**Background**
Fitters who set out sockets, tiles and ceilings with a line laser need a light stand that fits in the laser's carrying case. We want a folding tripod stand with extending legs and a hand-cranked centre column.

**Goals**
- Carry lasers up to 3 kg, whose centre of mass lies up to 80 mm above their base.
- Bring the laser's base down to 500 mm or lower, and up to at least 1,100 mm. The beam leaves 50 mm higher and must reach the 1,150 mm line for sockets over worktops.
- Crank at least 200 mm of height in ten turns or fewer, with at most 15 N at the hand under 3 kg. The height must hold when the hand lets go.
- Stand at full height, loaded, on a floor that slopes 8° in any direction.
- Each shut leg section holds 80 N along the leg.
- The legs stay as set when the stand is lifted.

**Constraints**
- Lasers have a 5/8-11 UNC socket at least 17 mm deep, or a 1/4-20 UNC socket at least 13 mm deep. The stand must serve both.
- The case compartment is 540 mm long inside. The stand goes in with the crank tucked away and nothing taken off.
- Mass: at most 1 kg.
- Abuse without damage: 50 N on the crank against a stop, and a 20 N knock across the leg at an extended foot. The folded stand is also carried level on the shoulder with the laser mounted.
- Building sites: dust, light rain, −10 to 40 °C.
- 50,000 a year, at a works cost of about 14 euros. Processes and suppliers are open.

# The design

**What the brief comes down to**

The laser weighs 29 N. With the moving column, about 0.2 kg, the drive carries 31 N. The whole stand puts about 12.5 N on each foot. These loads are small, so packing length, abuse and play decide most sizes.

**1. Three leg sections, because the case is short**

A two-section leg is the simpler choice. The case gives 540 mm. Of this, 73 mm lies above the leg pivot and 24 mm goes to the column, which stands slightly raised when the crank is folded. That leaves a 443 mm leg. Hinge, overlap and foot cost 85 mm, so the inner section adds 358 mm. Then (443 + 358) × cos 22° + 61 + 245 = 1,049 mm, short of 1,100. The longer legs leave room for about 20 mm more column, which is still not enough.

Three sections with two 255 mm extensions raise the hub by 510 × cos 22° = 473 mm. Each joint keeps 56 mm of overlap.

**2. A 22° stance**

At full height the feet stand 27 + 932 × sin 22° = 376 mm from the axis. The tipping edge between two feet is half that, 188 mm. The loaded centre of mass is about 1,130 mm up, so the stand tips at about 9°. Legs at 15°, just long enough for 1,100 mm, would tip at about 6°.

Against gusts, a hook under the end ring takes a 5 kg bag on the stand's axis. The bag bends the hook's 5 × 7 mm section with 49 N × 7.5 mm ≈ 370 N mm. That is under 20 MPa, and acetal yields at about 60. Each foot then carries about 29 N.

**3. A brace carries the spread**

Stops in the hub could hold the legs open, but they would take 12.5 N × 349 mm = 4.4 N m on a lever of about 10 mm. An arm 326 mm below the pivot takes only 13 N. Three 131 mm arms therefore link the upper leg locks to a slider, which also opens the legs together. They rest 2.5° from level. A load can lift the slider at most 6 mm, to dead centre, and the legs hardly move.

No latch is needed. Two disc springs clamp each pivot with 330 N: 330 × 0.17 × (3.4 + 3.9) ≈ 410 N mm. An extended leg's weight asks about 270 N mm.

**4. Aluminium legs that cannot turn**

The nine leg tubes hold about 130 cm³ of metal. In steel at the same 1 mm wall they would weigh 1.0 kg, the whole allowance; in 6063-T6 they weigh 0.35 kg. They are extruded as rounded trapezoids. Round tubes with twist collars would let the sections turn, and the soles, cut for a 22° leg, would no longer lie flat.

**5. A flip lock with its own spring**

A cam lever drives an acetal shoe, and the shoe squeezes a TPU pad onto the inner tube. The pad is 1.3 mm too tall for its shut gap. About 0.8 mm of real squeeze remains after play and give: 0.8/5.3 × 30 MPa × 55 mm² ≈ 250 N. With friction of 0.5 at the pad and 0.3 opposite, the lock holds about 200 N. The cam stops 33° past its high point, so the pad keeps the lever shut.

**6. Rack, pinion and a deliberate brake**

The column drops between the legs. Parked above the hub, its 245 mm of travel would put the laser far over 500 mm at the lowest setting.

A screw of 2 mm pitch would need 100 turns for 200 mm. A ten-tooth, module 1 pinion lifts 31.4 mm a turn, so 200 mm takes 6.4 turns. It would also run back: 31 N × 5 mm ≈ 155 N mm. A stack of disc springs presses the shaft with 210 N and brakes it with 210 × 0.17 × (3.2 + 3.9) ≈ 250 N mm. At a 38 mm crank the hand needs (155 + 250)/38 ≈ 10.7 N. A 49 mm crank would ask only 8.3 N, but a hand that forces it against a stop could overload a tooth of the rack. Folded, the grip clears the open leg's hinge cap by about 2 mm. A three-lobed knob clamps the column as well.

The cost aim settles the rack. Cutting about 90 teeth into every column is slow, so the rack is moulded in glass-filled nylon and slides into a dovetail in the extruded column. It hangs on a pin through the stud, and a slot at its foot lets it grow with heat and damp.

**7. A hub split through its axles**

A one-piece hub would need side cores for three pivots and a separate cover over the pinion. The hub is therefore split at the level of the pivots, shaft and lock bolt. Pivots, shaft, lock nut and shoe are laid in, and four self-tapping screws close it. The halves shut on the flats of the pivot bolts and nuts, so neither can turn.

**8. Two threads on top**

A 5/8-11 stud, 16 mm long, is pressed and pinned into the column. An adapter screws onto it and carries a 12 mm long 1/4-20 stud. Carried level, the laser bends the small thread's 4.8 mm core with 29.4 N × 83 mm / 10.8 mm³ ≈ 226 MPa. Aluminium 6061-T6 yields at about 275 MPa, which leaves little for a jolt. The small stud is therefore a separate part in steel of class 8.8, which yields at 640 MPa.

Its knurled 9 mm shank is pressed in through the adapter's socket until it meets a shoulder, so a tightened laser cannot pull it out. The shank presses on the aluminium with about 6 × 29.4 N × 87 mm / (9 mm × 8² mm²) ≈ 27 MPa. The thread runs out below the adapter's face. Cut in one piece with the adapter, it would need 2 mm of plain shank above the face, and only sockets with a relieved mouth would seat.

**Making 50,000 a year**

- Leg tubes and column: extruded, sawn, drilled or milled, anodised. The guide tube is stock tube.
- Hub, hinge caps, locks, levers, slider, crank arm, knob, lock shoe and rack: injection moulded in PA6-GF30, with draft and seats open to the pull or to a slide.
- Cam shoes, guide shims, collar and column plug: moulded acetal, because they rub or guide. The end ring is acetal too; the slides for its pin holes also form its hook. Pads: moulded TPU. Crank grip: moulded PA6.
- Brace arms: 0.6 mm 5052 strip from a progressive die, with holes clear of the bends.
- Stud and adapter: turned from bar. Pinion shaft: cold headed, hobbed and tempered. Grip pin: cold headed. Small stud: cold headed, thread and knurl rolled, tempered to class 8.8.
- Feet: moulded rubber. Buffer: stamped from rubber sheet.
- Bought: M5 bolts, nuts and washers, tapping screws, spring pins, disc springs, rivets.

**Putting it together**

1. Button the guide shims on the inner tubes. Push the upper lock on its tube and stake it. Feed the middle tube in from the top; fit pad, shoe and open lever. Repeat with the lower lock and lower tube, and push on the foot.
2. Press on and pin the hinge cap; fit its bolt, washer, springs and nut.
3. Lay shaft, lock nut and shoe in the hub base, slide in the three legs, and screw on the top with its collar.
4. Lower in the column with stud and rack. Fit stop pin, plug and rack screw.
5. Press in and pin the guide tube. Add slider, buffer and end ring, then rivet the arms.
6. Press the small stud into the adapter from below. Fit washers, drag springs and crank, then knob and adapter.

**Check against the brief**

- Lowest base height: met, 452 mm on the adapter and 415 mm on the large stud, both under 500 mm.
- Greatest base height: met, 1,170 mm and 1,132 mm against 1,100 mm. The beam, 50 mm higher, passes the 1,150 mm line on both.
- Crank travel and turns: met, 245 mm, with 200 mm in 6.4 turns of the ten allowed.
- Crank force and holding 3 kg: about 10.7 N, where 15 N is the most, and 250 against 155 N mm. Both rest on assumed friction; to be tested.
- 8° slope: met by calculation, about 9°. The margin is thin: a gust or a push can tip the stand there. A 5 kg bag on the end ring's hook raises the tipping push at the laser from about 1 N to 5 N.
- Leg lock, 80 N: about 200 N when new, to be tested. With a 2.6 mm waist, an aged pad with the loosest tolerances would hold an estimated 70 N. The 3.6 mm waist gives a quarter more area: 70 × 1.25 ≈ 88 N, but the tightest levers then take 46 × 1.25 ≈ 58 N. Friction and ageing are guesses here, so aged pads must still show 80 N in the loosest locks.
- Legs stay as set: to be tested.
- Threads: sizes, lengths and seating met, with 16 mm of stud for 17 mm sockets and 12 mm for 13 mm. The small stud is threaded down to the adapter's face, so a socket needs no relieved mouth to seat there.
- Case: met, 520 mm in 540 mm with the crank folded. The crank folds only after three quarters of a turn, which costs 24 mm.
- Mass: met, 0.82 kg of the 1 kg.
- 50 N on the crank: to be tested. It puts 50 × 38/5 = 380 N on the rack. If one tooth takes this at its tip, a 49 mm crank would cause about 150 MPa against 120 allowed; the 38 mm crank causes 150 × 38/49 ≈ 116 MPa. That is only 3% under the limit, and moist nylon is weaker at 40 °C. How far a second tooth shares the load has to be worked out, and the 50 N remains to be tried on moist, warm racks.
- 20 N knock: to be tested; about 90 MPa is estimated in the hub's ears.
- Carrying with the laser on: to be tested. Held still, the small steel stud has a margin of 640/226 ≈ 2.8. In aluminium it would be about 1.2, and a jolt while walking could use that up.
- Dust, rain and temperature: to be tested. The gear is greased but not sealed.
- Cost: not costed, so the 14 euros aren't shown; parts, tools and assembly have yet to be priced. The moulded rack, stock tube, tapping screws and standard pins serve it.

Two more weak spots: the tightest leg levers may need about 58 N to shut, and the crank's 2 mm pin takes a large share of its 5 mm shaft. The levers need more leverage without loss of grip, and the shaft's stress at the pin hole under 50 N must be calculated.

**Next steps**

Two trials come first:

1. Pads: test them aged, in the loosest locks.
2. Crank: force it against both stops, with a moist rack at 40 °C.

The release also waits for the other open tests above, the two weak spots and the costing.

design.py (build123d, millimetres) builds the pieces and their assembly, and ends with product, the parts list, where each made piece names the folder of its shop programs. Its other words: bodies: what moves as one, the first standing still; joins: how the copies of a body hold; joints: a tree, each at 0 in the pose drawn; stops: copies that meet at the end of a range; loops: pins that close a linkage; couples: gears, screws, belts and cables; followers: pushed along until they touch; order: each copy with the way it comes from, and how far; show: about six seconds of the product at work; carries: the load of its use; yearly: how many are made in a year; spec: the ratings, loads, sizes and flows of such a product. Part 1 of 2:

FILE: design.py
"""Tripod for a laser level: three telescopic legs with flip locks, a centre brace and a cranked column."""
from math import acos, cos, degrees, hypot, pi, radians, sin, sqrt, tan

from build123d import *


DRAFT, SEAT, GRIP_FIT = 0.6, 6, 0.045  # mouldings: degrees of draft; straight depth of a socket, and how tight it is a side
PIN_FIT = 0.015  # a side, as fitted: a spring pin closes to the size of its hole, and a knurl sinks into it
GATE_SINK = 0.7  # how far a hidden face stands back where it carries a gate's vestige
UP = (Align.CENTER, Align.CENTER, Align.MIN)
DOWN = (Align.CENTER, Align.CENTER, Align.MAX)
ALONG_X, ALONG_Y, FLIP = Rot(0, 90, 0), Rot(-90, 0, 0), Rot(180, 0, 0)

# Stance
HUB_Z, PIVOT_R, SPLAY = 391, 27, 22
LEG_ANGLES, HUB_ANGLE = (0, 120, 240), 30

# Hub: z = 0 on its seam, the pinion lies at +y and the lock knob at -y
BARREL_D, EAR_R, FORK_IN, FORK_OUT, RIB_H, RIB_OUT = 30, 11.5, 7.2, 11.4, 1.8, 12.5
GUSSET, GUSSET_CORE = ((8, 3.7), (13, 3.7), (20, FORK_IN)), (13.2, 8.2)  # thickens each ear toward its root, which is cored from the seam
SOCKET_D, SOCKET_END = 27.5, -23
SOCKET_PIN_Z, SOCKET_PIN_L, SOCKET_PIN_R = -17, 4, 14.2  # driven flush with its rib, the pin ends 1.2 short of the stop pin's path
RING_TOP, RING_END = -4.3, -9.5  # the ring that guides the column
SCREW_R, SCREW_ANGLES, BOSS_D, BOSS_H, SCREW_SEAT = 17, (27, 153, 210, 330), 7.2, 9.5, 3
FORKS = [Rot(0, 0, angle - HUB_ANGLE) for angle in LEG_ANGLES]
SCREW_PLACES = [Rot(0, 0, angle) * Pos(SCREW_R, 0) for angle in SCREW_ANGLES]
GEARBOX_R, POCKET_R, POCKET_BACK, BEARING_R = 7.5, 6.4, -5.8, 6.2
KNOB_BOSS_R, KNOB_BOSS_END, NUT_Y = 6.8, -24, -16.5
COLLAR_D, COLLAR_TOP, COLLAR_CHAMFER = 35, 17, 1.5
COLLAR_SLEEVE, COLLAR_PIN_Z, COLLAR_PIN_D, COLLAR_PIN_L, KEY_W, KEY_R, LEAD_IN = 5, 9, 2, 5, 2, 12.2, 0.6

# M5 bolts, nuts and washers
BOLT_D, BOLT_PITCH, HEX_AF, HEAD_H, NUT_H, THIN_NUT_H, WASHER_BORE, WASHER_D, WASHER_T = 5, 0.8, 8, 3.5, 4.7, 2.5, 5.3, 10, 1

PIVOT_L, PIVOT_TIP, PIVOT_ROOM, PIVOT_SPRING_H = 16, 0.2, 0.5, 1.1
PIVOT_END = (PIVOT_L + HEAD_H) / 2
HEAD_SEAT, NUT_SEAT = HEAD_H - PIVOT_END, PIVOT_END - PIVOT_TIP - THIN_NUT_H
WASHER_SEAT = NUT_SEAT - PIVOT_SPRING_H - WASHER_T

# Column
GUIDE_D, GUIDE_WALL = 23, 1
COLUMN_D, COLUMN_WALL, COLUMN_L, COLUMN_BORE, STROKE = 19, 1.2, 317, 19.3, 245
GROOVE_W, GROOVE_FLOOR, SPIGOT_D, SPIGOT_L = 3.4, 6.2, 8, 20
PIN_D, COLUMN_PIN_L, STUD_PIN_DOWN = 3, 18, 7
STOP_PIN_DOWN = COLLAR_TOP - RING_END + STROKE + PIN_D / 2
PLUG_L, RACK_SCREW_UP, SCREW_PILOT, SCREW_HOLE = 13, 7, 2.3, 3.2
PLUG_R = GUIDE_D / 2 - GUIDE_WALL - 0.2

# Rack and pinion: 31.4 mm a turn; a moulded rack, which hangs on the stud's cross pin, and a steel pinion
MODULE, TEETH, SHIFT, BACKLASH, PRESSURE = 1, 10, 0.15, 0.2, 25
RACK_FLOOR, RACK_LINE, RACK_W, DOVETAIL_W, RACK_PLAY, RACK_TEETH = 5.1, 8.35, 7.8, 9.4, 0.15, range(-88, 3)
RACK_TOP, RACK_GROWTH = -0.2 - GATE_SINK, 1.2  # its head's gate stays clear of the stud's flange; its foot has room to move with heat and damp
RACK_ROOT, RACK_TIP = RACK_LINE - 1.25 * MODULE, RACK_LINE + MODULE
PITCH_R = MODULE * TEETH / 2
SHAFT_Y = RACK_LINE + PITCH_R + SHIFT * MODULE
PINION_D, PINION_W, THRUST_D, THRUST_L, SHAFT_D, PIN_CHAMFER = 12.2, 7.4, 7.6, 1.5, 5, 0.4

# Crank: x along the shaft, z along the arm
CRANK_R, CRANK_W, CRANK_IN, CRANK_OUT = 38, 8, 35, 64.5
CRANK_WEB, CRANK_RIM, CRANK_RIB_Z = 3.4, 2, 11.5
CRANK_OUTLINE = [(CRANK_IN, 0), (42, 0), (42, 11.5), (60, 25), (CRANK_OUT, 32), (CRANK_OUT, 43),
                 (58, 43), (58, 34), (54.5, 29), (CRANK_IN, 15)]
KNUCKLE_R, KNUCKLE_W, KNUCKLE_TOP, SLOT_W, CRANK_PIN_D, CRANK_PIN_L, SHAFT_NOSE = 5, 11, 7, 5.2, 2, 10, 3.2
CRANK_PIN_X = CRANK_IN + KNUCKLE_R
SHAFT_L = PINION_W / 2 + CRANK_PIN_X + SHAFT_NOSE
DRAG_SPRING_H = 1.9  # 210 N along the shaft brake it with about 250 N mm; 3 kg on the column turn it with 160
BEARING_END = CRANK_IN - 2 * WASHER_T - DRAG_SPRING_H
GRIP_D, GRIP_L, GRIP_NECK, GRIP_RIBS, GRIP_PLAY = 19, 28, 4, 30, 0.3
GRIP_PIN_D, GRIP_PIN_HEAD_D, GRIP_PIN_HEAD_H, GRIP_PIN_SEAT, GRIP_BEARING = 4, 7, 1.5, 6.5, 14
GRIP_PIN_L = GRIP_PIN_SEAT + GRIP_BEARING + 2 * GRIP_PLAY

# Column lock
KNOB_R, KNOB_T, KNOB_WAIST, KNOB_SCALLOP, KNOB_ANGLE, KNOB_STEM = 14.3, 7, 7.8, 14, 43, 12
SHOE_W, SHOE_H, SHOE_BACK, SHOE_POCKET_END, BOLT_L, BOLT_TIP = 8.6, 7.6, 13.9, 14.8, 25, 12.7

# Mount: 5/8-11 UNC and 1/4-20 UNC, the two threads of laser levels; the large stud is no longer than their sockets take
STUD_D, STUD_PITCH, TOP_D, TOP_PITCH = 15.875, 25.4 / 11, 6.35, 25.4 / 20
FLANGE_D, FLANGE_H, FLANGE_EDGE, NECK_D, NECK_L, STUD_L = 24, 6.5, 1.5, 12.6, 4, 16
ADAPTER_D, ADAPTER_L, ADAPTER_GAP = 25, 37.5, 3
TOP_L, TOP_SEAT_D, TOP_SEAT_L, TOP_WEB = 12, 9, 8, 3  # the small stud's shank sits under a web, in which its thread runs out
STUD_EDGE, ADAPTER_EDGE, TOP_EDGE = 1.5, 0.6, 0.8
SPIGOT_FIT = SPIGOT_D + 0.04
BAND_GROOVES, BAND_GROOVE_W, BAND_GROOVE_D = (10, 24.5), 4.5, 21.5
TAP_DRILL, TAP_DEPTH, DRILL_DEPTH = 13.5, 20, 25

# Legs: x points out of the stand; places along a leg are measured down from its pivot
TUBE_BACK, TUBE_FRONT, TUBE_HALF, TUBE_SLANT, TUBE_CROWN, TUBE_CORNERS = -4.5, 9, 7.5, 14, 30, (2.5, 2, 2)
TUBE_WALL, SHIM_GAP, FRONT_GAP, LIP_PLAY = 1, 0.95, 0.3, 0.15
CAP_WALL, CAP_FLOOR, CAP_END, CAP_HEAD_R, CAP_HEAD_AT = 2, 14, 31, 8, (3, 1.5)
CAP_BOSS_R, CAP_CORE_AT, CAP_CORE_D = 4.4, (1, 5.8), 2.4
LOCK_TOP, LOCK_H, LOCK_WALL, LOCK_LIP, LOCK_EAR_R, LOCK_EAR_H = 343, 32.5, 2.1, 4, 4.4, 7.3
LOCK_CORING = 4.8  # the ears are cored out from both ends
LOCK_ENDS = (LOCK_TOP + LOCK_H, LOCK_TOP + 2 * LOCK_H)
CRUSH_RIB_W, CRUSH_RIB_Y, LOCK_PLAY = 0.85, 3.3, 0.1  # the ribs in a lock's socket, drawn as crushed by the tube
STAKE_D, STAKES, PUNCH_D, PUNCH_DEPTH = 5, (7, 18), 6.5, 0.7  # up from the tube's end, under the lever
EXTENSION, SHIM_L, SHIM_HEAD, SHIM_T, SHIM_SHORT, BUTTON_D, BUTTONS = 255, 52, 22, 0.8, 2.9, 5, (10, 20, 30)
FOOT_WALL, FOOT_H = 2.3, 15.5
FOOT_SOCKET, FOOT_FIT, FOOT_BUTTON_UP, CAP_PIN_DOWN = 10.5, 0.35, 5, 24
TUBE_TOPS = (CAP_FLOOR, *(end - LOCK_LIP - EXTENSION - SHIM_L for end in LOCK_ENDS))
TUBE_ENDS = (*(end - LOCK_LIP for end in LOCK_ENDS), LOCK_ENDS[1] + FOOT_SOCKET)
TUBE_LENGTHS = [end - top for top, end in zip(TUBE_TOPS, TUBE_ENDS)]
BACK_HOLES = [(PIN_D, [CAP_PIN_DOWN - CAP_FLOOR]), (BUTTON_D, BUTTONS),
              (BUTTON_D, [*BUTTONS, TUBE_LENGTHS[2] - FOOT_BUTTON_UP])]  # size, and places from the tube's top

# Flip locks: the cam's nose drives a hard shoe, the shoe squeezes a soft pad on the inner tube
PAD_X, PAD_W, PAD_L, PAD_CORNER, PAD_KEY, PAD_PLAY = 2, 5, 15, 1.3, 2.8, 0.6
PAD_WAIST, PAD_WAIST_L, PAD_WAIST_R = 3.6, 11, 1  # the waist gives the pad room to bulge in its window, and its ends locate it
PAD_SQUEEZE, CAM_SHOE_T, CAM_SHOE_PLAY = 1.3, 2.5, 0.2  # the play of tube and pin takes up 0.3 of the squeeze
CAM_R, CAM_OFF = 3.1, 11.2
NOSE_R, NOSE_L, CAM_THROW, CAM_PAST = 2.4, 10, 2.7, 33  # the nose shuts CAM_PAST degrees past its dead point
NOSE = Vector(0, -CAM_THROW).rotate(Axis.Z, -CAM_PAST)
CAM_SHUT, CAM_PEAK = NOSE_R - NOSE.Y, NOSE_R + CAM_THROW
LEVER_NECK, LEVER_W, LEVER_T, LEVER_REST, LEVER_TIP, LEVER_OPEN = 17.6, 25, 3.4, (10, -10), (15.6, -19.6), 141
LEVER_WALL = 4.25  # from the pin to the wall that stops the open lever
LEVER_PIN_L, LEVER_GROOVE_W, LEVER_GROOVE_PITCH, LEVER_GROOVE_START = 30, 1.8, 4.2, (2.5, -6)

# Brace
ARM_L, ARM_W, ARM_H, ARM_T, ARM_EYE_R, ARM_CUTBACK, ARM_TILT = 131, 16, 5, 0.6, 2.75, 4.5, 2.5
RIVET_D, RIVET_HEAD, RIVET_ROLL, RIVET_BORE, LUG_X, LUG_DOWN = 2.5, (5, 0.8), (4, 0.55), 1.7, -12.3, 3.5
LUG_W, RIVET_HOLE = ARM_W - 2 * ARM_T - 0.2, RIVET_D + 0.1
SLIDER_D, SLIDER_END, SLIDER_TOP, SHOULDER_R, CHEEK_W, FOLDED = 29.5, 4.5, 21, 18.5, 3.7, 0.13
BUFFER_D, BUFFER_BORE, BUFFER_T = 31, 22.6, 4
END_D, END_FLANGE_D, END_FLANGE_H, END_L, END_FLOOR, END_PIN_L, END_PIN_UP = 25.4, 28, 3, 14.5, 1.5, 26, 5
HOOK_R, HOOK_BORE, HOOK_T, HOOK_FLOOR = 10, 10, 7, 2  # for a 5 kg bag; the floor above it is thickened inside the guide tube


def lug_at(splay):
    """Radius and height, from the hub's seam, of the rivet that joins a brace arm to its leg."""
    a, down = radians(splay), LOCK_TOP + LUG_DOWN
    return PIVOT_R + down * sin(a) + LUG_X * cos(a), -down * cos(a) + LUG_X * sin(a)


SLIDER_R = lug_at(SPLAY)[0] - ARM_L * cos(radians(ARM_TILT))
SLIDER_Z = lug_at(SPLAY)[1] - ARM_L * sin(radians(ARM_TILT))
SLIDER_LIFT = lug_at(FOLDED)[1] + sqrt(ARM_L**2 - (lug_at(FOLDED)[0] - SLIDER_R) ** 2) - SLIDER_Z
BUFFER_Z = SLIDER_Z - ARM_EYE_R - BUFFER_T
GUIDE_END = BUFFER_Z - END_L + END_FLOOR
GUIDE_L = RING_END - GUIDE_END


def side_y(size, x):
    """Where the slanted side of a leg tube lies; size 0 is the upper tube, 2 the lower."""
    return TUBE_HALF + (x - TUBE_BACK) * tan(radians(TUBE_SLANT)) - size * (TUBE_WALL + SHIM_GAP) / cos(radians(TUBE_SLANT))


def back_x(size):
    return TUBE_BACK + size * (TUBE_WALL + SHIM_GAP)


def front_x(size):
    return TUBE_FRONT - size * (TUBE_WALL + FRONT_GAP)


def cam_y(size):
    return side_y(size + 1, PAD_X) + CAM_OFF


def leg_section(size, grow=0.0):
    """Outline of a leg tube, grown all round: a rounded trapezoid with a crowned front."""
    back, front, wider = back_x(size) - grow, TUBE_FRONT + 5, grow / cos(radians(TUBE_SLANT))
    with BuildSketch() as section:
        Polygon(*[(x, way * (side_y(size, x) + wider)) for x, way in ((back, -1), (front, -1), (front, 1), (back, 1))], align=None)
        with Locations(Location((TUBE_FRONT - TUBE_CROWN, 0), 180)):
            Circle(TUBE_CROWN - size * (TUBE_WALL + FRONT_GAP) + grow, mode=Mode.INTERSECT)
        fillet(section.vertices(), TUBE_CORNERS[size] + grow)
    return section.face()


def socket(outline, depth, draft=DRAFT):
    """The room for a tube's end, from its floor at z = 0 upward: a straight seat, then draft."""
    with BuildPart() as room:
        extrude(outline, SEAT, dir=(0, 0, 1))
        extrude(room.faces().sort_by(Axis.Z)[-1], depth - SEAT, taper=-draft)
    return room.part


def round_face(d):
    with BuildSketch() as disc:
        Circle(d / 2)
    return disc.face()


# ---------------------------------------------------------------- hub

def fork_half():
    """Two ears for one leg, along +x, from the seam upward."""
    with BuildPart() as fork:
        with BuildSketch():
            Polygon(*GUSSET, (2 * PIVOT_R, FORK_IN), (2 * PIVOT_R, FORK_OUT), (8, FORK_OUT), align=None)
        extrude(amount=EAR_R + 1, taper=DRAFT)
        with BuildSketch(Plane.XZ):
            SlotCenterPoint((0, 0), (PIVOT_R, 0), 2 * EAR_R)
        extrude(amount=-RIB_OUT, mode=Mode.INTERSECT)
        fillet(fork.edges().filter_by(GeomType.LINE, reverse=True).sort_by(Axis.Y)[-1], 0.8)
        with BuildSketch():
            Polygon((8, FORK_OUT - 1), (PIVOT_R + 9, FORK_OUT - 1), (PIVOT_R + 3, RIB_OUT), (8, RIB_OUT), align=None)
        extrude(amount=RIB_H)
        mirror(about=Plane.XZ)
    return fork.part


def hub_seats():
    """The room for pivot pins, pinion, shaft, shoe, bolt and nut, all of which lie in the seam."""
    with BuildPart() as seats:
        with BuildSketch(*[Plane(fork * Pos(PIVOT_R, 0) * ALONG_Y) for fork in FORKS]):
            RegularPolygon(HEX_AF / 2 - 0.02, 6, major_radius=False)
        extrude(amount=PIVOT_END + PIVOT_ROOM, both=True)
        with BuildSketch(Plane.YZ.offset(POCKET_BACK)):
            SlotCenterPoint((0, 0), (SHAFT_Y, 0), 2 * POCKET_R)
            split(bisect_by=Plane.YZ)
        extrude(amount=PINION_W / 2 + THRUST_L - POCKET_BACK)
        with BuildSketch(Plane.YZ), Locations((SHAFT_Y, 0)):
            Circle(SHAFT_D / 2 + 0.1)
        extrude(amount=BEARING_END)
        with BuildSketch(Plane.XZ):
            Rectangle(SHOE_W + 0.4, SHOE_H + 0.4)
        extrude(amount=SHOE_POCKET_END)
        with BuildSketch(Plane.XZ):
            Circle(BOLT_D / 2 + 0.25)
        extrude(amount=-KNOB_BOSS_END)
        with BuildSketch(Plane.XZ.offset(-NUT_Y - 0.15)):
            RegularPolygon(HEX_AF / 2 + 0.08, 6, major_radius=False, rotation=30)
        extrude(amount=NUT_H + 0.15)
    return seats.part


def pin_ramps():
    """In the base, the head and the nut of each pivot slide down a ramp into their seats."""
    floor = HEX_AF / 2 - 0.02
    corner = floor * tan(radians(30))
    with BuildPart() as ramps:
        with BuildSketch(*[Plane(fork * Pos(PIVOT_R, 0) * Rot(90, 0, 0)) for fork in FORKS]):
            Polygon((corner, 0), (corner, -floor), (corner + floor / tan(radians(SPLAY)), 0), align=None)
        extrude(amount=PIVOT_END + PIVOT_ROOM, both=True)
    return ramps.part


def hub_half(boss_h):
    """What top and base have in common, from the seam upward."""
    with BuildPart() as half:
        with BuildSketch(Plane.YZ), Locations((SHAFT_Y, 0)):
            Circle(GEARBOX_R)
        extrude(amount=FORK_OUT - 2, both=True)
        with BuildSketch(Plane.YZ), Locations((SHAFT_Y, 0)):
            Circle(BEARING_R)
        extrude(amount=BEARING_END)
        with BuildSketch(Plane.XZ):
            Circle(KNOB_BOSS_R)
        extrude(amount=-KNOB_BOSS_END)
        split(bisect_by=Plane.XY)
        extrude(round_face(BARREL_D), EAR_R, taper=DRAFT)
        with Locations(*FORKS):
            add(fork_half())
        with BuildSketch(), Locations(*SCREW_PLACES):
            Circle(BOSS_D / 2)
        extrude(amount=boss_h, taper=DRAFT)
        add(hub_seats(), mode=Mode.SUBTRACT)
        with Locations(*FORKS), Locations((GUSSET_CORE[0], 0)), GridLocations(0, 2 * GUSSET_CORE[1], 1, 2):
            Cone(1.3, 1.15, EAR_R - 3, align=UP, mode=Mode.SUBTRACT)
    return half.part


def make_hub_top():
    with BuildPart() as top:
        add(hub_half(BOSS_H))
        Cylinder(GUIDE_D / 2, EAR_R, align=UP, mode=Mode.SUBTRACT)
        Cone(GUIDE_D / 2 + 0.2, GUIDE_D / 2, EAR_R - COLLAR_SLEEVE + 0.5, align=UP, mode=Mode.SUBTRACT)
        Box(KEY_W + 0.1, KEY_R + 0.2, EAR_R, align=(Align.CENTER, Align.MAX, Align.MIN), mode=Mode.SUBTRACT)
        with Locations(Pos(0, 0, COLLAR_PIN_Z) * ALONG_Y):
            Cylinder(COLLAR_PIN_D / 2 - PIN_FIT, BARREL_D, align=UP, mode=Mode.SUBTRACT)
        with Locations(*SCREW_PLACES):
            Cylinder(SCREW_PILOT / 2, BOSS_H - 2, align=UP, mode=Mode.SUBTRACT)
    return top.part


def make_hub_base():
    with BuildPart() as base:
        add(hub_half(SCREW_SEAT).mirror(Plane.XY))
        add(pin_ramps(), mode=Mode.SUBTRACT)
        with BuildSketch(Plane.XY.offset(-EAR_R)):
            Circle(SOCKET_D / 2)
            Rectangle(SOCKET_PIN_R + 0.1, 2 * PIN_D, align=(Align.MIN, Align.CENTER))
        extrude(amount=SOCKET_END + EAR_R, taper=2 * DRAFT)
        Cylinder(GUIDE_D / 2, -RING_TOP, align=DOWN, mode=Mode.SUBTRACT)
        with Locations(Pos(0, 0, RING_END) * FLIP):
            add(socket(round_face(GUIDE_D - 0.1), RING_END - SOCKET_END, 2 * DRAFT), mode=Mode.SUBTRACT)
        # Two lugs run in the column's grooves, and their pointed tops lead it in
        with BuildSketch(Plane.YZ), Locations((0, RING_TOP)):
            Polygon((0.15 - GROOVE_W / 2, 0), (GROOVE_W / 2 - 0.15, 0), (0.4, 2), (-0.4, 2), align=None)
        extrude(amount=GUIDE_D / 2 + 0.2, both=True)
        with BuildSketch():
            Circle(COLUMN_BORE / 2)
            with PolarLocations(GROOVE_FLOOR + 0.3, 2):
                Rectangle(5, GROOVE_W - 0.3, align=(Align.MIN, Align.CENTER), mode=Mode.SUBTRACT)
        extrude(amount=RING_END, mode=Mode.SUBTRACT)
        with Locations(*SCREW_PLACES):
            Cylinder(SCREW_HOLE / 2, SCREW_SEAT, align=DOWN, mode=Mode.SUBTRACT)
            with Locations((0, 0, -SCREW_SEAT)):
                Cone(3.05, 2.9, EAR_R - SCREW_SEAT, align=DOWN, mode=Mode.SUBTRACT)
        with Locations(Pos(0, 0, SOCKET_PIN_Z) * ALONG_X):
            Cylinder(PIN_D / 2 - PIN_FIT, SOCKET_D, align=UP, mode=Mode.SUBTRACT)
    return base.part

def make_collar():
    """The column's upper bearing; z = 0 on the hub's top. A key on its sleeve lines up the pin's hole."""
    high, bore, sleeve, rim = COLLAR_TOP - EAR_R, COLUMN_BORE / 2, GUIDE_D / 2 + 0.05, COLLAR_D / 2
    with BuildPart() as collar:
        with BuildSketch(Plane.XZ) as section:
            Polygon((bore + 0.18, -COLLAR_SLEEVE), (sleeve, -COLLAR_SLEEVE), (sleeve, 0), (sleeve + 0.2, high - 2.2), (rim - 3, high - 2.2),
                    (rim - 3.9, 0), (rim - COLLAR_CHAMFER, 0), (rim, COLLAR_CHAMFER), (rim, high), (bore, high), (bore, high - 3), align=None)
            fillet(section.vertices().group_by(Axis.Y)[-2], 0.8)
            chamfer([section.vertices().sort_by_distance(corner)[0] for corner in ((bore, high), (sleeve, -COLLAR_SLEEVE))], LEAD_IN)
        revolve(axis=Axis.Z)
        with Locations((0, -KEY_R, -COLLAR_SLEEVE)):
            Box(KEY_W, KEY_R - bore - 1, COLLAR_TOP - EAR_R + COLLAR_SLEEVE - 2, align=(Align.CENTER, Align.MIN, Align.MIN))
        with BuildSketch(Plane.XY.offset(high)), PolarLocations(rim - 3.2, 24):
            Rectangle(3, 1.4)
        extrude(amount=0.6)
        with Locations(Pos(0, 0, COLLAR_PIN_Z - EAR_R) * ALONG_Y):
            Cylinder(COLLAR_PIN_D / 2 - PIN_FIT, GUIDE_D, align=UP, mode=Mode.SUBTRACT)
    return collar.part


def make_guide_tube():
    """z = 0 at its foot."""
    with BuildPart() as tube:
        with BuildSketch():
            Circle(GUIDE_D / 2)
            Circle(GUIDE_D / 2 - GUIDE_WALL, mode=Mode.SUBTRACT)
        extrude(amount=GUIDE_L)
        with Locations(Pos(0, 0, END_PIN_UP) * ALONG_X):
            Cylinder(PIN_D / 2, GUIDE_D + 2, mode=Mode.SUBTRACT)
        with Locations(Pos(0, 0, SOCKET_PIN_Z - GUIDE_END) * ALONG_X):
            Cylinder(PIN_D / 2, GUIDE_D, align=UP, mode=Mode.SUBTRACT)
    return tube.part

def make_end_ring():
    """A cap over the guide tube's foot, which stands on z = 0, with a hook underneath that holds a bag on the stand's axis."""
    top = END_L - END_FLOOR
    with BuildPart() as ring:
        with BuildSketch(Plane.XY.offset(top)):
            Circle(END_D / 2 + 0.1)
        extrude(amount=-END_L, taper=DRAFT)
        fillet(ring.edges().sort_by(Axis.Z)[0], 1)
        with Locations((0, 0, top)):
            Cylinder(END_FLANGE_D / 2, END_FLANGE_H, align=DOWN)
        add(socket(round_face(GUIDE_D + 0.25), top), mode=Mode.SUBTRACT)
        Cone(PLUG_R - 0.2, PLUG_R - 0.3, HOOK_FLOOR, align=UP)
        with BuildSketch(Plane.YZ), Locations((0, -END_FLOOR - HOOK_R)):
            Circle(HOOK_R)
            Rectangle(HOOK_R, HOOK_R + 1, align=(Align.MAX, Align.MIN))
            Circle(HOOK_BORE / 2, mode=Mode.SUBTRACT)
            Rectangle(HOOK_R + 1, HOOK_R + 2, align=Align.MIN, mode=Mode.SUBTRACT)
        extrude(amount=HOOK_T / 2, both=True)
        with Locations(Pos(0, 0, END_PIN_UP) * ALONG_X):
            Cylinder(PIN_D / 2 - PIN_FIT, END_FLANGE_D, mode=Mode.SUBTRACT)
    return ring.part


def make_buffer_ring():
    with BuildPart() as ring:
        with BuildSketch():
            Circle(BUFFER_D / 2)
            Circle(BUFFER_BORE / 2, mode=Mode.SUBTRACT)
        extrude(amount=BUFFER_T)
    return ring.part


# ---------------------------------------------------------------- column and mount

def dovetail(play):
    """Outline of the rack, drafted all the way up, and widened by play; its flanks at 45 degrees keep the teeth inside the column's outline."""
    flank = (DOVETAIL_W - RACK_W) / 2 - 0.05
    half = [(DOVETAIL_W / 2, RACK_FLOOR), (RACK_W / 2 + flank, RACK_ROOT - flank), (RACK_W / 2, RACK_ROOT), (RACK_W / 2 - 0.08, COLUMN_D / 2)]
    with BuildSketch() as outline:
        Polygon(*[(x + play, y) for x, y in half], *[(-x - play, y) for x, y in half[::-1]], align=None)
    return outline.face()


def column_section():
    """Dovetail at +y, guide grooves at both sides, and a bore for the spigots, which a rib at -y completes."""
    with BuildSketch() as void:
        Circle(COLUMN_D / 2 - COLUMN_WALL)
        with Locations((0, -GROOVE_W / 2 - COLUMN_WALL)):
            Rectangle(COLUMN_D, COLUMN_D, align=(Align.CENTER, Align.MIN), mode=Mode.SUBTRACT)
        Rectangle(2, COLUMN_D, align=(Align.CENTER, Align.MAX), mode=Mode.SUBTRACT)
        Circle(SPIGOT_D / 2)
        fillet(void.vertices(), 0.4)
    with BuildSketch() as section:
        Circle(COLUMN_D / 2)
        add(dovetail(RACK_PLAY), mode=Mode.SUBTRACT)
        with PolarLocations(GROOVE_FLOOR, 2):
            Rectangle(6, GROOVE_W, align=(Align.MIN, Align.CENTER), mode=Mode.SUBTRACT)
        fillet([v for v in section.vertices() if hypot(v.X, v.Y) > COLUMN_D / 2 - 0.1], 0.4)
        add(void.sketch, mode=Mode.SUBTRACT)
    return section.face()


def make_column():
    """z = 0 at its top."""
    with BuildPart() as column:
        extrude(column_section(), COLUMN_L, dir=(0, 0, -1))
        with Locations(Pos(0, 0, -STUD_PIN_DOWN) * ALONG_Y, Pos(0, 0, -STOP_PIN_DOWN) * ALONG_X):
            Cylinder(PIN_D / 2, COLUMN_D + 1, mode=Mode.SUBTRACT)
        with Locations(Pos(0, 0, RACK_SCREW_UP - COLUMN_L) * ALONG_Y):
            Cylinder(PIN_D / 2, RACK_FLOOR, align=UP, mode=Mode.SUBTRACT)
    return column.part


def make_rack():
    """z = 0 at the column's top; its teeth are curved to the column's outline. The pin through its solid head drives the column; the screw only keeps its foot down."""
    flank, pitch = tan(radians(PRESSURE)), pi * MODULE
    tooth = [(RACK_LINE + up, side * ((pitch - BACKLASH) / 4 - up * flank)) for up, side in ((-1.25 * MODULE, -1), (MODULE, -1), (MODULE, 1), (-1.25 * MODULE, 1))]
    teeth = [(y, z + k * pitch - COLLAR_TOP) for k in RACK_TEETH for y, z in tooth]
    foot = RACK_GROWTH - COLUMN_L
    with BuildPart() as rack:
        with BuildSketch(Plane.YZ) as side:
            Polygon((0, RACK_TOP), (0, foot), (RACK_ROOT, foot), *teeth[:-2], (RACK_TIP, RACK_TOP - 0.1), align=None)
            fillet(side.vertices().group_by(Axis.X)[1].sort_by(Axis.Y)[1:], 0.3 * MODULE)
        extrude(amount=DOVETAIL_W, both=True)
        with BuildSketch():
            add(dovetail(0))
            Circle(RACK_TIP - 0.02, mode=Mode.INTERSECT)
        extrude(amount=-COLUMN_L, mode=Mode.INTERSECT)
        with BuildSketch(Plane.XZ):
            with Locations((0, -STUD_PIN_DOWN)):
                Circle(PIN_D / 2 - PIN_FIT)
            with Locations((0, RACK_SCREW_UP - COLUMN_L)):
                SlotCenterToCenter(2 * RACK_GROWTH, SCREW_HOLE, rotation=90)
        extrude(amount=-COLUMN_D, mode=Mode.SUBTRACT)
    return rack.part


def make_column_plug():
    """Guides the column's foot in the guide tube; z = 0 on the column's end. A flat on its rim keeps the gate off the tube."""
    spigot, rim, floor, roof = SPIGOT_D / 2 - 0.1, PLUG_R, RACK_SCREW_UP - 3, RACK_SCREW_UP + 3
    with BuildPart() as plug:
        with BuildSketch(Plane.XZ):
            Polygon((0, floor), (1.9, floor), (2.1, -3), (rim - 0.6, -3), (rim, -2.4), (rim, 0), (spigot, 0), (spigot - 0.2, PLUG_L),
                    (2, PLUG_L), (1.9, roof), (0, roof), align=None)
        revolve(axis=Axis.Z)
        split(bisect_by=Plane.YZ.offset(rim - GATE_SINK), keep=Keep.BOTTOM)
        with Locations(Pos(0, 0, RACK_SCREW_UP) * ALONG_Y):
            Cylinder(SCREW_PILOT / 2, SPIGOT_D, mode=Mode.SUBTRACT)
    return plug.part


def make_stud():
    """Knurled flange on z = 0, 5/8-11 thread above it, knurled spigot below."""
    with BuildPart() as stud:
        Cylinder(FLANGE_D / 2, FLANGE_H, align=UP)
        fillet(stud.edges().filter_by(GeomType.CIRCLE), FLANGE_EDGE)
        with BuildSketch(Plane.XZ):
            spigot, neck, thread, top = SPIGOT_FIT / 2, NECK_D / 2, STUD_D / 2, FLANGE_H + STUD_L
            Polygon((0, -SPIGOT_L), (spigot - 1, -SPIGOT_L), (spigot, 1 - SPIGOT_L), (spigot, FLANGE_H), (neck, FLANGE_H), (neck, FLANGE_H + NECK_L),
                    (thread, FLANGE_H + NECK_L), (thread, top - STUD_EDGE), (thread - STUD_EDGE, top), (0, top), align=None)
        revolve(axis=Axis.Z)
        with Locations(Pos(0, 0, -STUD_PIN_DOWN) * ALONG_Y):
            Cylinder(PIN_D / 2, FLANGE_D, mode=Mode.SUBTRACT)
    return stud.part


def make_adapter():
    """Three knurled bands, a 5/8-11 socket from z = 0 and, bored from the same side, the small stud's seat."""
    seat, hole = TOP_SEAT_D / 2 - PIN_FIT, TOP_D / 2 + 0.1
    with BuildPart() as adapter:
        Cylinder(ADAPTER_D / 2, ADAPTER_L, align=UP)
        chamfer(adapter.edges().filter_by(GeomType.CIRCLE), ADAPTER_EDGE)

        with BuildSketch(Plane.XZ):
            with Locations(*[(BAND_GROOVE_D / 2, z) for z in BAND_GROOVES]):
                Rectangle(5, BAND_GROOVE_W, align=Align.MIN)
            Polygon((0, 0), (STUD_D / 2 + 0.5, 0), (STUD_D / 2, 0.5), (STUD_D / 2, TAP_DEPTH), (TAP_DRILL / 2, TAP_DEPTH), (TAP_DRILL / 2, DRILL_DEPTH),
                    (seat, DRILL_DEPTH + (TAP_DRILL / 2 - seat) * tan(radians(20))), (seat, ADAPTER_L - TOP_WEB), (hole, ADAPTER_L - TOP_WEB),
                    (hole, ADAPTER_L + 1), (0, ADAPTER_L + 1), align=None)
        revolve(axis=Axis.Z, mode=Mode.SUBTRACT)
    return adapter.part


def make_small_stud():
    """1/4-20 thread above z = 0, the adapter's face; below it a knurled shank, whose shoulder meets the adapter's web."""
    shank, thread, foot = TOP_SEAT_D / 2, TOP_D / 2, -TOP_WEB - TOP_SEAT_L
    with BuildPart() as stud:
        with BuildSketch(Plane.XZ):
            Polygon((0, foot), (shank, foot), (shank, -TOP_WEB - PIN_CHAMFER), (shank - PIN_CHAMFER, -TOP_WEB), (thread, -TOP_WEB),
                    (thread, TOP_L - TOP_EDGE), (thread - TOP_EDGE, TOP_L), (0, TOP_L), align=None)
        revolve(axis=Axis.Z)
    return stud.part


# ---------------------------------------------------------------- crank drive

def make_pinion_shaft():
    """Involute teeth from z = 0 to PINION_W, a thrust collar, and the shaft, cross-drilled for the crank."""
    base, root, tip = PITCH_R * cos(radians(PRESSURE)), PITCH_R - (1.25 - SHIFT) * MODULE, PINION_D / 2
    thick = (pi * MODULE - BACKLASH) / 2 + 2 * SHIFT * MODULE * tan(radians(PRESSURE))
    involute = lambda r: tan(acos(base / r)) - acos(base / r)
    radii = [base + (tip - base) * (k / 5) ** 2 for k in range(6)]
    flank = [Vector(r, 0).rotate(Axis.Z, degrees(thick / 2 / PITCH_R + involute(PITCH_R) - involute(r))) for r in radii]
    with BuildSketch() as tooth:
        with BuildLine():
            Polyline((root / 2, 0), (root / 2, flank[0].Y), flank[0])
            Spline(flank)
            Line(flank[-1], (flank[-1].X, 0))
            mirror(about=Plane.XZ)
        make_face()
    with BuildPart() as shaft:
        with BuildSketch():
            Circle(root)
            with PolarLocations(0, TEETH):
                add(tooth.sketch)
        extrude(amount=PINION_W)
        Cylinder(THRUST_D / 2, PINION_W + THRUST_L, align=UP)
        Cylinder(SHAFT_D / 2, SHAFT_L, align=UP)
        chamfer(shaft.edges().sort_by(Axis.Z)[-1], PIN_CHAMFER)
        with Locations(Pos(0, 0, CRANK_PIN_X + PINION_W / 2) * ALONG_Y):
            Cylinder(CRANK_PIN_D / 2, THRUST_D, mode=Mode.SUBTRACT)
    return shaft.part


def make_grip_pin():
    """Head below z = 0, shank above, knurled where it sits in the arm."""
    with BuildPart() as pin:
        Cylinder(GRIP_PIN_D / 2, GRIP_PIN_L, align=UP)
        chamfer(pin.edges().sort_by(Axis.Z)[-1], PIN_CHAMFER)
        Cylinder(GRIP_PIN_HEAD_D / 2, GRIP_PIN_HEAD_H, align=DOWN)
        chamfer(pin.edges().sort_by(Axis.Z)[0], PIN_CHAMFER)
    return pin.part


def crank_slot():
    """The room in the crank's knuckle through which the shaft's nose swings as the crank folds."""
    with BuildPart() as slot:
        with Locations((CRANK_PIN_X, 0, 0)):
            Cylinder(SLOT_W / 2, 2 * KNUCKLE_R + 2, rotation=(0, 90, 0))
            Cylinder(SHAFT_NOSE + 0.9, SLOT_W, rotation=(90, 0, 0))
        with BuildSketch(), Locations((CRANK_PIN_X, 0)):
            Rectangle(2 * KNUCKLE_R + 2, SLOT_W)
        extrude(amount=-30, taper=-2 * DRAFT)
    return slot.part


def make_crank_arm():
    """Offset to clear the legs, and recessed on both sides; a rib across the recess takes the twist at its root."""
    with BuildPart() as arm:
        with BuildSketch(Plane.XZ) as outline:
            Polygon(*CRANK_OUTLINE, align=None)
            fillet([v for v in outline.vertices() if v.Y > 0], 1.5)
        extrude(amount=CRANK_W / 2, both=True)
        chamfer([e for e in arm.edges() if abs(e.center().Y) > CRANK_W / 2 - 0.01 and e.center().Z > 1], 0.5)
        with BuildSketch(Plane.XZ.offset(CRANK_WEB / 2), Plane.XZ.offset(-CRANK_WEB / 2 - CRANK_W)):
            Polygon(*CRANK_OUTLINE, align=None)
            offset(amount=-CRANK_RIM, kind=Kind.INTERSECTION)
            with Locations((50, 19.5)):
                Rectangle(40, 25, mode=Mode.INTERSECT)
            with Locations((50, CRANK_RIB_Z)):
                Rectangle(40, CRANK_RIM, mode=Mode.SUBTRACT)
        extrude(amount=CRANK_W, mode=Mode.SUBTRACT)
        with BuildSketch(Plane.XZ), Locations((CRANK_PIN_X, 0)):
            Circle(KNUCKLE_R)
            Polygon((-KNUCKLE_R, 0), (KNUCKLE_R, 0), (KNUCKLE_R, KNUCKLE_R - 1), (2, KNUCKLE_TOP), (-KNUCKLE_R, KNUCKLE_TOP), align=None)
        extrude(amount=KNUCKLE_W / 2, both=True)
        add(crank_slot(), mode=Mode.SUBTRACT)
        with Locations(Pos(CRANK_PIN_X, 0, 0) * ALONG_Y):
            Cylinder(CRANK_PIN_D / 2 + 0.05, KNUCKLE_W, mode=Mode.SUBTRACT)
        with BuildSketch(Plane.YZ.offset(CRANK_IN)), Locations((0, CRANK_R)):
            Circle(GRIP_PIN_D / 2 - PIN_FIT)
        extrude(amount=CRANK_OUT - CRANK_IN, mode=Mode.SUBTRACT)
    return arm.part


def make_crank_grip():
    """A ribbed cup with a bearing sleeve inside; its neck stands on z = 0."""
    body, bore = GRIP_D / 2 - 0.5, GRIP_PIN_D / 2 + 0.08
    with BuildPart() as grip:
        with BuildSketch(Plane.XZ) as section:
            Polygon((bore, 0), (5, 0), (5.1, 2), (body - 1.2, GRIP_NECK - 1), (body - 0.25, GRIP_NECK), (body, GRIP_L - 2), (body - 1, GRIP_L), (body - 2, GRIP_L),
                    (body - 2.5, GRIP_NECK + 1), (4, GRIP_NECK + 1), (3.8, GRIP_BEARING), (bore + 0.15, GRIP_BEARING), align=None)
            fillet(section.vertices().filter_by_position(Axis.Y, GRIP_NECK + 0.9, GRIP_NECK + 1.1), 0.8)
        revolve(axis=Axis.Z)
        with PolarLocations(body - 0.3, GRIP_RIBS), Locations((0, 0, GRIP_NECK + 0.5)):
            Cone(0.55, 0.8, GRIP_L - GRIP_NECK - 2.5, align=UP)
    return grip.part


# ---------------------------------------------------------------- column lock

def make_lock_knob():
    """Three lobes, moulded over the bolt, whose head stands on z = 0."""
    with BuildPart() as knob:
        with BuildSketch() as star:
            with Locations(Rot(0, 0, 60)):
                Circle(KNOB_R)
            with PolarLocations(KNOB_WAIST + KNOB_SCALLOP, 3, 60):
                Circle(KNOB_SCALLOP, mode=Mode.SUBTRACT)
            fillet(star.vertices(), 1.2)
        with BuildSketch(Plane.XY.offset(KNOB_T)):
            add(star.sketch)
            offset(amount=-KNOB_T * tan(radians(1)))
        loft()
        fillet(knob.edges().group_by(Axis.Z)[-1], 0.8)
        with Locations((0, 0, KNOB_T + 19)):
            Sphere(20, rotation=(90, 0, 0), mode=Mode.SUBTRACT)
        Cone(5, 5.5, KNOB_STEM, align=DOWN)
        with PolarLocations(KNOB_R - 5, 3):
            Cone(2.7, 2.5, KNOB_T - 2.2, align=UP, mode=Mode.SUBTRACT)
        add(hex_bolt(BOLT_L), mode=Mode.SUBTRACT)
    return knob.part


def make_lock_shoe():
    """z = 0 on the column's axis; the bolt's tip lies in the dimple."""
    with BuildPart() as shoe:
        with BuildSketch(Plane.XY.offset(SHOE_BACK)):
            RectangleRounded(SHOE_W, SHOE_H, 0.8)
        extrude(amount=COLUMN_D / 4 - SHOE_BACK)
        Cylinder(COLUMN_D / 2, 2 * SHOE_H, rotation=(90, 0, 0), mode=Mode.SUBTRACT)
        with Locations((0, 0, BOLT_TIP)):
            Cylinder(BOLT_D / 2 + 0.2, SHOE_BACK, align=UP, mode=Mode.SUBTRACT)
    return shoe.part


# ---------------------------------------------------------------- legs

def ear_recess(side):
    """The room beside the head of a hinge cap: for one of the hub's ears, for the bolt's head or the washer, and a hole that cores out the boss."""
    with BuildPart() as recess:
        with BuildSketch(Plane.XZ.offset(-side * (FORK_IN - 0.2))):
            SlotCenterPoint((-4, 0), (0, 0), 2 * EAR_R + 0.8)
        extrude(amount=-side * 50)
        with BuildSketch(Plane.XZ.offset(-WASHER_SEAT if side > 0 else -HEAD_SEAT)):
            SlotCenterPoint((-4, 0), (0, 0), WASHER_D + 0.4)
        extrude(amount=-side * HEAD_H)
        with BuildSketch(Plane.XZ), Locations(CAP_CORE_AT):
            Circle(CAP_CORE_D / 2)
        extrude(amount=-side * FORK_IN, taper=-DRAFT)
    return recess.part


def make_hinge_cap():
    """The pivot lies along y; the head is hollow but for a boss, which takes the clamping force of the bolt."""
    x, z = CAP_HEAD_AT
    with BuildPart() as hollow:
        with BuildSketch(Plane.XY.offset(-CAP_FLOOR)), Locations((x - 0.2, -0.5)):
            Rectangle(11, 7.4)
        extrude(amount=CAP_FLOOR + z + CAP_HEAD_R - 2.5, taper=DRAFT)
        fillet(hollow.edges().group_by(Axis.Z)[-1].filter_by(Axis.Y), 4.8)
        with BuildSketch(Plane.XZ):
            Circle(CAP_BOSS_R)
            Polygon((-CAP_BOSS_R, 0), (CAP_BOSS_R, 0), (CAP_BOSS_R + 0.2, EAR_R), (-CAP_BOSS_R, EAR_R), align=None)
        extrude(amount=FORK_IN, both=True, mode=Mode.SUBTRACT)
    with BuildPart() as cap:
        with BuildSketch(Plane.XY.offset(-CAP_END)):
            add(leg_section(0, CAP_WALL + 0.2))
        extrude(amount=CAP_END + EAR_R, taper=DRAFT)
        with BuildSketch(Plane.XZ):
            with Locations(CAP_HEAD_AT):
                Circle(CAP_HEAD_R)
            Polygon((x - CAP_HEAD_R, z), (-9, -CAP_END), (13, -CAP_END), (x + CAP_HEAD_R, z), align=None)
        extrude(amount=20, both=True, mode=Mode.INTERSECT)
        add([ear_recess(1), ear_recess(-1)], mode=Mode.SUBTRACT)
        with Locations(Pos(0, 0, -CAP_FLOOR) * FLIP):
            add(socket(leg_section(0, -GRIP_FIT), CAP_END - CAP_FLOOR), mode=Mode.SUBTRACT)
        add(hollow.part, mode=Mode.SUBTRACT)
        Cylinder(BOLT_D / 2 + 0.08, 2 * FORK_IN, rotation=(90, 0, 0), mode=Mode.SUBTRACT)
        with Locations(Pos(TUBE_BACK, 0, -CAP_PIN_DOWN) * ALONG_X):
            Cylinder(PIN_D / 2 - PIN_FIT, 3 * CAP_WALL, mode=Mode.SUBTRACT)
    return cap.part


def window(size, play, keyed=True):
    """The outline of a pressure pad, grown by play, on the side of the tube that it presses; z = 0 at its middle. The cut corner lets it in one way only."""
    with BuildSketch(Plane.XZ.offset(2 - side_y(size + 1, PAD_X))) as slot:
        with Locations((PAD_X, 0)):
            Rectangle(PAD_W + play, PAD_L + play)
        if keyed:
            chamfer(slot.vertices().group_by(Axis.X)[0].sort_by(Axis.Y)[-1], PAD_KEY + play * (1 - sqrt(0.5)))
        fillet(slot.vertices(), PAD_CORNER + play / 2)
    return slot.sketch.face()


def stake_places(size, base):
    """On the front of a tube whose end lies at z = base; each points outward."""
    return [Pos(front_x(size), 0, base + up) * ALONG_X for up in STAKES]


def tube_section(size):
    with BuildSketch() as section:
        add(leg_section(size))
        add(leg_section(size, -TUBE_WALL), mode=Mode.SUBTRACT)
    return section.face()

def leg_tube(size):
    """z = 0 at its lower end."""
    length, (hole, places) = TUBE_LENGTHS[size], BACK_HOLES[size]
    with BuildPart() as tube:
        extrude(tube_section(size), length, dir=(0, 0, 1))
        if size < 2:
            extrude(Pos(0, 0, LOCK_H / 2 - LOCK_LIP) * window(size, PAD_PLAY, keyed=False), 10, dir=(0, 1, 0), mode=Mode.SUBTRACT)
            with Locations(*stake_places(size, 0)):
                Cylinder(STAKE_D / 2, 3 * TUBE_WALL, mode=Mode.SUBTRACT)
        with Locations(*[Pos(back_x(size), 0, length - down) * ALONG_X for down in places]):
            Cylinder(hole / 2, 3 * TUBE_WALL, mode=Mode.SUBTRACT)
    return tube.part


def make_upper_tube():
    return leg_tube(0)


def make_middle_tube():
    return leg_tube(1)


def make_lower_tube():
    return leg_tube(2)


def shim(size):
    """A shell round the top (z = 0) of an inner tube. When the tube is drawn out, its back and one side meet the lock's lip; the other side ends above the pad."""
    with BuildPart() as shell:
        with BuildSketch():
            add(leg_section(size, SHIM_T))
            add(leg_section(size), mode=Mode.SUBTRACT)
        extrude(amount=-SHIM_L)
        with BuildSketch(Plane.YZ.offset(front_x(size) - SHIM_SHORT)):
            Rectangle(30, SHIM_HEAD, align=(Align.CENTER, Align.MAX))
            with Locations((side_y(size, back_x(size)) - 1.75, 0)):
                Rectangle(15, SHIM_L, align=Align.MAX)
        extrude(amount=-10, mode=Mode.INTERSECT)
        with BuildSketch(Plane.YZ.offset(back_x(size))), Locations(*[(0, -down) for down in BUTTONS]):
            Circle(BUTTON_D / 2 - 0.05)
        extrude(amount=TUBE_WALL)
    return shell.part


def make_middle_shim():
    return shim(1)


def make_lower_shim():
    return shim(2)


def lever_gap(size):
    """The room between a lock's ears, deeper for the cam's nose; the steps at its ends guide the shoe, and the wall behind the barrel stops the open lever."""
    with BuildPart() as gap:
        for reach, length in ((CAM_R, LOCK_H - 2 * LOCK_EAR_H), (CAM_PEAK, NOSE_L + 0.6)):
            with BuildSketch(Plane.XZ.offset(reach + 0.3 - cam_y(size))), Locations((PAD_X, LOCK_H / 2)):
                Rectangle(30, length)
            extrude(amount=-60, taper=-DRAFT)
        with Locations((PAD_X - LEVER_WALL, cam_y(size), 0)):
            Box(20, 20, LOCK_H, align=(Align.MAX, Align.MAX, Align.MIN), mode=Mode.SUBTRACT)
    return gap.part

def lock_socket(size):
    """The room for the tube's end, drafted, with six narrow ribs whose straight crests grip the tube from the lip to just under the mouth."""
    with BuildPart() as room:
        with BuildSketch(Plane.XY.offset(LOCK_LIP)):
            add(leg_section(size, LOCK_PLAY))
        extrude(amount=LOCK_H - LOCK_LIP, taper=-DRAFT)
        for place in (Pos(0, CRUSH_RIB_Y), Pos(0, -CRUSH_RIB_Y), Pos(PAD_X, 0) * Rot(0, 0, 90)):
            with BuildSketch(Plane.XY.offset(LOCK_LIP)), Locations(place):
                Rectangle(30, CRUSH_RIB_W)
            extrude(amount=LOCK_H - LOCK_LIP - 2.5, taper=DRAFT, mode=Mode.SUBTRACT)
        with BuildSketch(Plane.XY.offset(LOCK_LIP)):
            add(leg_section(size, -GRIP_FIT))
        extrude(amount=LOCK_H - LOCK_LIP)
    return room.part


def lock_body(size):
    """A sleeve on the end of a tube, z = 0 underneath, with a lip that guides the next tube and two ears for the lever."""
    seam, y = LOCK_H - LUG_DOWN, cam_y(size)
    rim = lambda angle: tuple(Vector(PAD_X, y) + Vector(LOCK_EAR_R, 0).rotate(Axis.Z, angle))[:2]
    coring = CenterArc((PAD_X, y), 4.8, 232, 65)
    with BuildSketch(Plane.XY.offset(seam)) as ear:
        with Locations((PAD_X, y)):
            Circle(LOCK_EAR_R)
        Polygon((back_x(size) - 1.5, y - 11.5), (front_x(size) + 0.5, y - 9.5), rim(20), rim(140), (PAD_X - 5.9, y - 0.2), align=None)
    with BuildPart() as body:
        extrude(ear.sketch.face(), seam, dir=(0, 0, -1), taper=DRAFT)
        extrude(ear.sketch.face(), LUG_DOWN, dir=(0, 0, 1))
        add(lever_gap(size), mode=Mode.SUBTRACT)
        sleeve = Pos(0, 0, seam) * leg_section(size, LOCK_WALL + 0.1)
        extrude(sleeve, seam, dir=(0, 0, -1), taper=DRAFT)
        extrude(sleeve, LUG_DOWN, dir=(0, 0, 1))
        for end in (0, -1):
            chamfer(body.faces().sort_by(Axis.Z)[end].outer_wire().edges(), 0.4)
        # The shut lever rests on this rib
        with BuildSketch(Plane.XY.offset(seam)), Locations((PAD_X + LEVER_REST[0] - 3, y + LEVER_REST[1])):
            SlotOverall(6.2, 2.2)
        extrude(amount=LOCK_H / 2 - 5 - seam, taper=DRAFT)
        add(lock_socket(size), mode=Mode.SUBTRACT)
        extrude(leg_section(size + 1, LIP_PLAY), LOCK_LIP, dir=(0, 0, 1), mode=Mode.SUBTRACT)
        extrude(Pos(0, 0, LOCK_H / 2) * window(size, PAD_PLAY), 10, dir=(0, 1, 0), mode=Mode.SUBTRACT)
        with Locations((PAD_X, y)):
            Cylinder(PIN_D / 2 - PIN_FIT, LOCK_H, align=UP, mode=Mode.SUBTRACT)
        with BuildSketch(Plane.XY, Plane.XY.offset(LOCK_H - LOCK_CORING)):
            SlotArc(coring, 3.2)
        extrude(amount=LOCK_CORING, mode=Mode.SUBTRACT)
    return body.part


def upper_lock_body():
    """Also carries the lug for the brace arm."""
    x, z, wall = LUG_X, LOCK_H - LUG_DOWN, TUBE_BACK - LOCK_WALL
    with BuildPart() as lug:
        with BuildSketch(Plane.XZ):
            with Locations((x, z)):
                Circle(ARM_EYE_R)
            Polygon((x, z - ARM_EYE_R), (TUBE_BACK + 1, z - ARM_EYE_R), (TUBE_BACK + 1, LOCK_H), (wall, LOCK_H),
                    (x - ARM_EYE_R * sin(radians(7)), z + ARM_EYE_R * cos(radians(7))), align=None)
        extrude(amount=LUG_W / 2, both=True)
        Box(40, LUG_W - 2 * CHEEK_W, z - 0.3, align=UP, mode=Mode.SUBTRACT)
        extrude(leg_section(0, 1), LOCK_H, dir=(0, 0, 1), mode=Mode.SUBTRACT)
        with Locations(Pos(x, 0, z) * ALONG_Y):
            Cylinder(RIVET_HOLE / 2, ARM_W, mode=Mode.SUBTRACT)
    return lock_body(0) + lug.part


def staked(body, size):
    """Once the lock is on its tube, a hot punch presses its wall into the tube's two holes, against a mandrel."""
    with BuildPart() as plugs:
        with Locations(*stake_places(size, LOCK_LIP)):
            Cylinder(STAKE_D / 2, 2.4 * TUBE_WALL)
        extrude(leg_section(size, 0.05 - TUBE_WALL), LOCK_H, dir=(0, 0, 1), mode=Mode.SUBTRACT)
    with BuildPart() as lock:
        add([body, plugs.part])
        with Locations(*[place * Pos(0, 0, LOCK_WALL - 0.1 - PUNCH_DEPTH) for place in stake_places(size, LOCK_LIP)]):
            Cylinder(PUNCH_D / 2, LOCK_WALL, align=UP, mode=Mode.SUBTRACT)
    return lock.part


def make_upper_lock():
    return staked(upper_lock_body(), 0)


def make_lower_lock():
    return staked(lock_body(1), 1)


def make_cam_lever():
    """Its pin lies along z; from the barrel, which carries the cam's nose, a grooved neck wraps round the leg and widens to a paddle."""
    (rest_x, rest_y), (tip_x, tip_y) = LEVER_REST, LEVER_TIP
    with BuildPart() as lever:
        with BuildSketch() as plan:
            with BuildLine():
                back = TangentArc((0, CAM_R), (rest_x + LEVER_T, rest_y), tangent=(1, 0))
                outside = TangentArc(back @ 1, (tip_x + LEVER_T / 2, tip_y + 1), tangent=back % 1)
                inside = TangentArc(LEVER_REST, (tip_x - LEVER_T / 2, tip_y), tangent=(0, -1))
                throat = TangentArc(LEVER_REST, (2, -2), tangent=(0, 1))
                Line(outside @ 1, inside @ 1)
                Line(throat @ 1, back @ 0)
            make_face()
            fillet(plan.vertices().sort_by(Axis.Y)[:2], 1)
            Circle(CAM_R)
            fillet(plan.vertices().sort_by_distance(throat @ 1)[0], 0.8)
        with BuildSketch(Plane.XY.offset(LEVER_W / 2 + 1)):
            add(plan.sketch)
            offset(amount=-(LEVER_W / 2 + 1) * tan(radians(DRAFT)), kind=Kind.INTERSECTION)
        loft()
        with BuildSketch(Plane.YZ.offset(-10)) as shape:
            Polygon((5, 0), (5, LEVER_NECK / 2), (-5, LEVER_NECK / 2), (-9, LEVER_W / 2), (tip_y, LEVER_W / 2), (tip_y - 0.3, 0), align=None)
            fillet(shape.vertices().group_by(Axis.Y)[-1], 5)
            fillet(shape.vertices().sort_by_distance((-5, LEVER_NECK / 2))[0], 2)
        extrude(amount=30, mode=Mode.INTERSECT)
        with Locations(NOSE):
            Cone(NOSE_R, NOSE_R - 0.05, NOSE_L / 2, align=UP)
        Cone(PIN_D / 2 + 0.1, PIN_D / 2 + 0.2, LEVER_NECK / 2, align=UP, mode=Mode.SUBTRACT)
        mirror(about=Plane.XY)
        with BuildSketch(*[Plane.XY.offset(k * LEVER_GROOVE_PITCH - LEVER_GROOVE_W / 2) for k in (-1, 0, 1)]):
            with Locations(LEVER_GROOVE_START):
                Rectangle(15, 12, align=Align.MIN)
            with Locations(back.arc_center):
                Circle(back.radius - 1.2, mode=Mode.SUBTRACT)
        extrude(amount=LEVER_GROOVE_W, mode=Mode.SUBTRACT)
    return lever.part


def make_cam_shoe():
    """For the upper lock, under the shut cam; it slides in the window, and keeps the cam's rubbing off the pad."""
    with BuildPart() as shoe:
        extrude(window(0, PAD_PLAY - CAM_SHOE_PLAY), CAM_OFF + 2 - CAM_SHUT, dir=(0, 1, 0))
        split(bisect_by=Plane((0, cam_y(0) - CAM_SHUT - CAM_SHOE_T, 0), z_dir=(0, 1, 0)))
    return shoe.part


def make_pressure_pad():
    """Drawn unsqueezed, for the upper lock; the shoe presses it along -y, and its slanted sole lies on the inner tube."""
    sole = side_y(1, PAD_X) - PAD_SQUEEZE / 2
    with BuildPart() as pad:
        extrude(window(0, 0), CAM_OFF + 2 - CAM_SHUT - CAM_SHOE_T + PAD_SQUEEZE / 2, dir=(0, 1, 0))
        split(bisect_by=Plane((PAD_X, sole, 0), z_dir=Vector(0, 1).rotate(Axis.Z, TUBE_SLANT)))
        with BuildSketch(Plane.XZ), Locations((PAD_X, 0)), GridLocations(PAD_WAIST + PAD_W, 0, 2, 1):
            RectangleRounded(PAD_W, PAD_WAIST_L, PAD_WAIST_R)
        extrude(amount=-cam_y(0), mode=Mode.SUBTRACT)
    return pad.part
